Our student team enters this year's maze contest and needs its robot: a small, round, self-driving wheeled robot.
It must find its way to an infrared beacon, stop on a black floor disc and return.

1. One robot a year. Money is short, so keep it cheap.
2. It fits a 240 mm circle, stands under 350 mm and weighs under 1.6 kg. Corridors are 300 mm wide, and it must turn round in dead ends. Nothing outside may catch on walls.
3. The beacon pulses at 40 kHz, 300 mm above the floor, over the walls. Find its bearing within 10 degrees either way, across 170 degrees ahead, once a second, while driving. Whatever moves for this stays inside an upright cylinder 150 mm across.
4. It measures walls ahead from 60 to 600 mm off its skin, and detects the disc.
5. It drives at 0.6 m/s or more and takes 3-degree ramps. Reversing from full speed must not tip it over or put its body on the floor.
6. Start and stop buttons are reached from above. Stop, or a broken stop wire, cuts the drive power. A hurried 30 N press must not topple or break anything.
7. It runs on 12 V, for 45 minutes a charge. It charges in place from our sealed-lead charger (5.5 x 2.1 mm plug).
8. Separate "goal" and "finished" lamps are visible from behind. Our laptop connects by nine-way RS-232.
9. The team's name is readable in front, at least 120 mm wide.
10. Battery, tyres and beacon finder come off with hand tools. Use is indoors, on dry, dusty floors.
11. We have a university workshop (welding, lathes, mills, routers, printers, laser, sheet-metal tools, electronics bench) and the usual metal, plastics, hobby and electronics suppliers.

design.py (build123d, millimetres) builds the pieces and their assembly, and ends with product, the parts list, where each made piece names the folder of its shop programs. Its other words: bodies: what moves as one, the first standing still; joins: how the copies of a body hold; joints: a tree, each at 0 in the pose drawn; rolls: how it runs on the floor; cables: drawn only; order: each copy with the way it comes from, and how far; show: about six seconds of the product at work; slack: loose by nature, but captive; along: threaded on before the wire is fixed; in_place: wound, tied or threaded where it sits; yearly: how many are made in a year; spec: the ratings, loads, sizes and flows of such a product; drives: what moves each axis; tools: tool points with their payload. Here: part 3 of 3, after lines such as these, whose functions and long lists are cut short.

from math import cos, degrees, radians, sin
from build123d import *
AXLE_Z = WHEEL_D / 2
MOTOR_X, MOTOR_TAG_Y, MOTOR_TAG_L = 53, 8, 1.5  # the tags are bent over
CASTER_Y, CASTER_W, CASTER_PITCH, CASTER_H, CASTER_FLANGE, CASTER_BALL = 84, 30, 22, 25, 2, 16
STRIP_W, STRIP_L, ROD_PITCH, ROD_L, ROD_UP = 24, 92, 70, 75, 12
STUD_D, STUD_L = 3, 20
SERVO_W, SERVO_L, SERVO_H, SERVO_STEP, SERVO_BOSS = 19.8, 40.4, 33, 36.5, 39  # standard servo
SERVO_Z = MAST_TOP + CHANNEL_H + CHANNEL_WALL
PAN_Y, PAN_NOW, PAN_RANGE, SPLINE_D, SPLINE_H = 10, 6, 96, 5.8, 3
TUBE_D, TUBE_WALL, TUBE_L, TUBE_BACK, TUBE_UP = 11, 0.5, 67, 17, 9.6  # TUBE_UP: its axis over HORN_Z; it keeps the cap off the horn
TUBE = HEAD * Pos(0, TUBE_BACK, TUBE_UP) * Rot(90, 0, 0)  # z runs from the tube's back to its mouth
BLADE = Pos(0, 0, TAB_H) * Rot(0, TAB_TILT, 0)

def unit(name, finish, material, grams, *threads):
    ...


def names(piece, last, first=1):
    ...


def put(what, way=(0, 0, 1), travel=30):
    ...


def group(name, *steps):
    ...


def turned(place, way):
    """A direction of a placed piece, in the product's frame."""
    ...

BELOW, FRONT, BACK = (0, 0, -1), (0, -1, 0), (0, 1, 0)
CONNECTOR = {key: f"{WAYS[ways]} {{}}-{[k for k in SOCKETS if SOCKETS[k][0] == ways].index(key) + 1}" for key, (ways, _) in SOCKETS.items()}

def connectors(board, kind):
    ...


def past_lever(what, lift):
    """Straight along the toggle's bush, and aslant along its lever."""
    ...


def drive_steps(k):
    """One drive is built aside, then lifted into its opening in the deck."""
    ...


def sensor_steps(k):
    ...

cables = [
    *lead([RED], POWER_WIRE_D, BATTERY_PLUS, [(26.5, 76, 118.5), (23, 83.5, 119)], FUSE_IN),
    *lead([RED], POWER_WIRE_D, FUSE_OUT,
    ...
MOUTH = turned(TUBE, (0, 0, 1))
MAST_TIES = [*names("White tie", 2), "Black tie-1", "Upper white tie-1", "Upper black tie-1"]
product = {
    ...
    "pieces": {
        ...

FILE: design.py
        "Plate washer": unit("wide washer 3.2 x 9 x 0.8", "zinc steel", "steel", 0.35),
        "Staple": unit("staple 24/6", "steel", "steel", 0.04),
        "Tape": unit("cloth tape 12 mm, black", "#343434 plastic", "fabric", 0.25),

        "Rod": {"bought": f"ROD M3x{ROD_L}", "finish": "yellow zinc steel"},
        # Plain nuts, set screws, and screws in tapped metal are set with thread lock.
        **{name: {"bought": standard, "finish": "zinc steel"} for name, standard in {
            "Motor screw": "ISO7380 M3x5", "Set screw": "ISO4026 M3x8", "Rim screw": "ISO7045 M3x16", "Deck bolt": "ISO7045 M3x12", "Deck nut": "ISO10511 M3",
            "Caster bolt": "ISO10642 M3x40", "Caster nut": "ISO10511 M3", "Sensor screw": "ISO7045 M3x10", "Sensor nut": "ISO10511 M3",
            "Floor screw": "ISO7045 M3x12", "Floor nut": "ISO10511 M3", "Rod nut": "ISO4032 M3", "Rod lock nut": "ISO10511 M3", "Strip nut": "ISO4032 M3",
            "Serial screw": "ISO10642 M2x10", "Serial nut": "ISO4032 M2", "Standoff screw": "ISO7045 M3x10", "Board screw": "ISO7045 M3x6",
            "Foot screw": "ISO7045 M3x12", "Mast set screw": "ISO4026 M4x8", "Channel washer": "ISO7089 M4", "Mast screw": "ISO7380 M4x10",
            "Head stud": f"STUD M{STUD_D}x{STUD_L}", "Head nut": "ISO10511 M3", "Lamp screw": "ISO7045 M2.5x6", "Lamp nut": "ISO4032 M2.5",
            "Horn screw": "ISO7045 M2.5x6"}.items()},
    },
    "bodies": {
        "base": ["Deck-1"],
        **{wheel: [f"{piece}-{k}" for piece in ("Motor shaft", "Hub", "Set screw", "Rim", "Tyre")] + names("Rim screw", 3 * k, 3 * k - 2)
           for k, wheel in ((1, "left wheel"), (2, "right wheel"))},
        "caster ball": ["Caster ball-1"],
        "head": ["Servo output-1", "Horn-1", "Horn screw-1", "Saddle-1", "Tube-1", "Tube cap-1", "Receiver-1", "Receiver board-1",
                 "Receiver socket-1", "Receiver plug-1", "Wire tie-1", *names("Tube tie", 2)],
    },
    "joins": [
        ["Band-1", "Deck-1", "glue"], ["Seam strip-1", "Band-1", "glue"],
        *[[tape, other, "glue"] for tape in names("Tape", 4) for other in ("Deck-1", "Band-1")],
        *[[f"Tyre-{k}", f"Rim-{k}", "glue"] for k in (1, 2)],
        *[[f"Sensor plug-{k}", f"Range sensor-{k}", "press"] for k in (1, 2, 3)],
        *[[f"Faston-{k}", f"Battery tab-{k}", "press"] for k in (1, 2)],
        ["Fuse-1", "Fuse holder-1", "press"], ["Power plug-1", "Power socket-1", "press"], ["Receiver plug-1", "Receiver socket-1", "press"],
        ["Power socket-1", "Driver board-1", "solder"], ["Receiver socket-1", "Receiver board-1", "solder"],
        *[[name.format("socket"), f"{board}-1", "solder"] for (board, _), name in CONNECTOR.items()],
        *[[name.format("plug"), name.format("socket"), "press"] for name in CONNECTOR.values()],
        ["Link socket-1", "Driver board-1", "solder"], ["Link header-1", "Controller board-1", "solder"], ["D-sub body-1", "Serial board-1", "solder"],
        ["Goal lamp-1", "Lamp board-1", "solder"], ["Finish lamp-1", "Lamp board-1", "solder"],
        *[[tie, "Mast-1", "tie"] for tie in MAST_TIES], *[[clip, "Deck-1", "glue"] for clip in names("Wire clip", 2)],
        *[[stud, "Upper channel-1", "press"] for stud in names("Head stud", 2)],
        ["Servo-1", "Upper channel-1", "glue"], ["Wire grip-1", "Lower channel-1", "glue"], ["Wire tie-1", "Tube cap-1", "tie"],
        *[[tie, other, "tie"] for tie in names("Tube tie", 2) for other in ("Tube-1", "Saddle-1")],
        ["Tube cap-1", "Tube-1", "glue"], ["Receiver board-1", "Tube cap-1", "glue"], ["Receiver-1", "Receiver board-1", "solder"],
    ],
    "joints": [
        {"name": "left wheel", "type": "hinge", "on": "base", "moves": "left wheel", "at": [MOTOR_X, 0, AXLE_Z], "axis": [1, 0, 0]},
        {"name": "right wheel", "type": "hinge", "on": "base", "moves": "right wheel", "at": [-MOTOR_X, 0, AXLE_Z], "axis": [1, 0, 0]},
        {"name": "caster", "type": "ball", "on": "base", "moves": "caster ball", "at": [0, CASTER_Y, CASTER_BALL / 2], "axis": [1, 0, 0], "slack": True},
        {"name": "pan", "type": "hinge", "on": "base", "moves": "head", "at": [0, PAN_Y, SERVO_Z + SERVO_BOSS], "axis": [0, 0, 1],
         "range": [-PAN_RANGE - PAN_NOW, PAN_RANGE - PAN_NOW]},
    ],
    "drives": [
        {"joint": "left wheel", "by": ["Gearmotor-1", "Motor shaft-1"], "rated": 0.029, "peak": 0.069, "speed": 1200},
        {"joint": "right wheel", "by": ["Gearmotor-2", "Motor shaft-2"], "rated": 0.029, "peak": 0.069, "speed": 1200},
        {"joint": "pan", "by": ["Servo-1", "Servo output-1"], "rated": 0.09, "peak": 0.28, "speed": 285},
    ],
    "tools": [{"on": "Tube-1", "at": [round(v, 1) for v in (TUBE * Pos(0, 0, TUBE_L)).position], "payload_kg": 0}],  # it only looks
    "rolls": {"along": [0, -1, 0], "wheels": [["left wheel", "Tyre-1"], ["right wheel", "Tyre-2"]]},  # the caster's ball rolls too
    "cables": cables,
    "order": [
        {"put": ["Deck-1"]},
        put("Battery tray-1"), put(names("Rod", 2), travel=80), put(names("Rod nut", 2), travel=80), put(names("Rod lock nut", 2), BELOW),
        put("Mast foot-1"), put(names("Foot screw", 4), BELOW), put("Mast-1"), put("Mast set screw-1", (-1, 0, 0), 12),
        put(names("Low standoff", 4)), put(names("Standoff screw", 4), BELOW),
        past_lever(["Toggle switch-1", "Toggle lever-1"], -10), past_lever(["Toggle washer-1"], 6), past_lever(["Toggle nut-1"], 6),
        put("Charge socket-1"), put("Charge nut-1", BELOW), put(names("Wire clip", 2), BELOW),
        *[step for k in (1, 2, 3) for step in sensor_steps(k)],
        group("floor sensor", {"put": ["Floor bracket-1"]}, put("Floor sensor-1", BACK), put("Floor screw-1", BACK), put("Floor nut-1", FRONT)),
        put("@floor sensor", BELOW), put(names("Deck bolt", 12, 5)), put(names("Deck nut", 12, 5), BELOW),
        *drive_steps(1), *drive_steps(2), put(names("Deck bolt", 4)), put(names("Deck nut", 4), BELOW),
        put("Caster spacer-1", BELOW), put(["Caster-1", "Caster ball-1"], BELOW), put(names("Caster bolt", 4), travel=50), put(names("Caster nut", 4), BELOW),
        group("driver", {"put": ["Driver board-1"]}, put(connectors("Driver board", "socket") + ["Link socket-1", "Power socket-1"])),
        put("@driver"), put(names("High standoff", 4)),
        group("controller", {"put": ["Controller board-1"]}, put(connectors("Controller board", "socket")), put("Link header-1", BELOW)),
        put("@controller"), put(names("Board screw", 4)),
        put(["Battery-1", *names("Battery tab", 2)], travel=70), put(names("Strip nut", 2)), put("Fuse holder-1"),
        put(names("Faston", 2), turned(BLADE, (-1, 0, 0)), 10),
        group("serial", {"put": ["Serial board-1"]}, put(["D-sub body-1", "D-sub shell-1"]), put(connectors("Serial board", "socket"))),
        group("clamp", {"put": ["Clamp strip-1"]}, put(names("Serial screw", 4), BELOW), put(names("Board pad", 4)), put("@serial"), put(names("Serial nut", 4))),
        put("@clamp"), put(names("Strip nut", 4, 3)),
        group("lamps", {"put": ["Lamp board-1"]}, put(["Goal lamp-1", "Finish lamp-1"], BACK), put(connectors("Lamp board", "socket"), FRONT),
              put("Lamp bracket-1", FRONT), put(names("Lamp screw", 2), BACK), put(names("Lamp nut", 2), FRONT)),
        group("buttons", {"put": ["Button plate-1"]},
              put(["Stop bezel-1", "Stop button-1", "Stop cap-1", *names("Stop tag", 2)]), put("Stop nut-1", BELOW),
              put(["Start button-1", "Start cap-1", *names("Start tag", 2)]), put("Start nut-1", BELOW)),
        group("servo", {"put": ["Upper channel-1"]}, put(names("Head stud", 2)), put(["Servo-1", "Servo output-1", *names("Servo screw", 4)])),
        put("Lower channel-1"), put("Channel washer-1"), put("Mast screw-1"), put("Wire grip-1"), put("@servo"),  # over the receiver's lead
        {"put": ["@buttons"], "path": [[0, 0, -16], [0, -40, 0]]}, put("Plate washer-1", BELOW), put("Head nut-1", BELOW),
        {"put": ["@lamps"], "path": [[0, 0, -12], [0, 40, 0]]}, put("Head nut-2", BELOW, 10),
        put("Horn-1"), put("Horn screw-1"), put("Saddle-1"),
        group("tube", {"put": ["Receiver board-1"]}, put("Receiver socket-1", -MOUTH), put("Receiver-1", MOUTH), put("Tube cap-1", MOUTH), put("Tube-1", MOUTH)),
        put("@tube"), {"put": names("Tube tie", 2), "in_place": "tied"}, put("Receiver plug-1", BELOW, 10), {"put": ["Wire tie-1"], "in_place": "tied"},
        put([plug for board in ("Driver board", "Controller board", "Serial board") for plug in connectors(board, "plug")] + ["Power plug-1"], travel=10),
        put(connectors("Lamp board", "plug"), FRONT, 7), put(names("Sensor plug", 3), BELOW, 10),
        {"put": MAST_TIES, "in_place": "tied"},
        put("Band-1", BELOW, 70), put("Seam strip-1", BACK), put(names("Tape", 4)), put("Name card-1", FRONT), put("Card backing-1", travel=50),
        {"put": names("Staple", 4), "in_place": "threaded"},  # a stapler drives them through the card and clinches them
        put("Fuse-1", (1, 0, 0), 15),
    ],
    "show": [
        {"move": {"pan": -PAN_RANGE - PAN_NOW}, "seconds": 0.7},
        {"move": {"pan": PAN_RANGE - PAN_NOW}, "seconds": 1.4},
        {"move": {"pan": -PAN_NOW}, "seconds": 0.6},
        {"move": {"roll": 200, "pan": -40}, "seconds": 1},
        {"move": {"roll": 400, "pan": 30}, "seconds": 1},
        {"move": {"roll": 500, "pan": 0}, "seconds": 0.8},
        {"light": True, "seconds": 0.7},
    ],
    "spec": {"size": [210, 211, 310], "grams": 1400, "volts": 12},
}
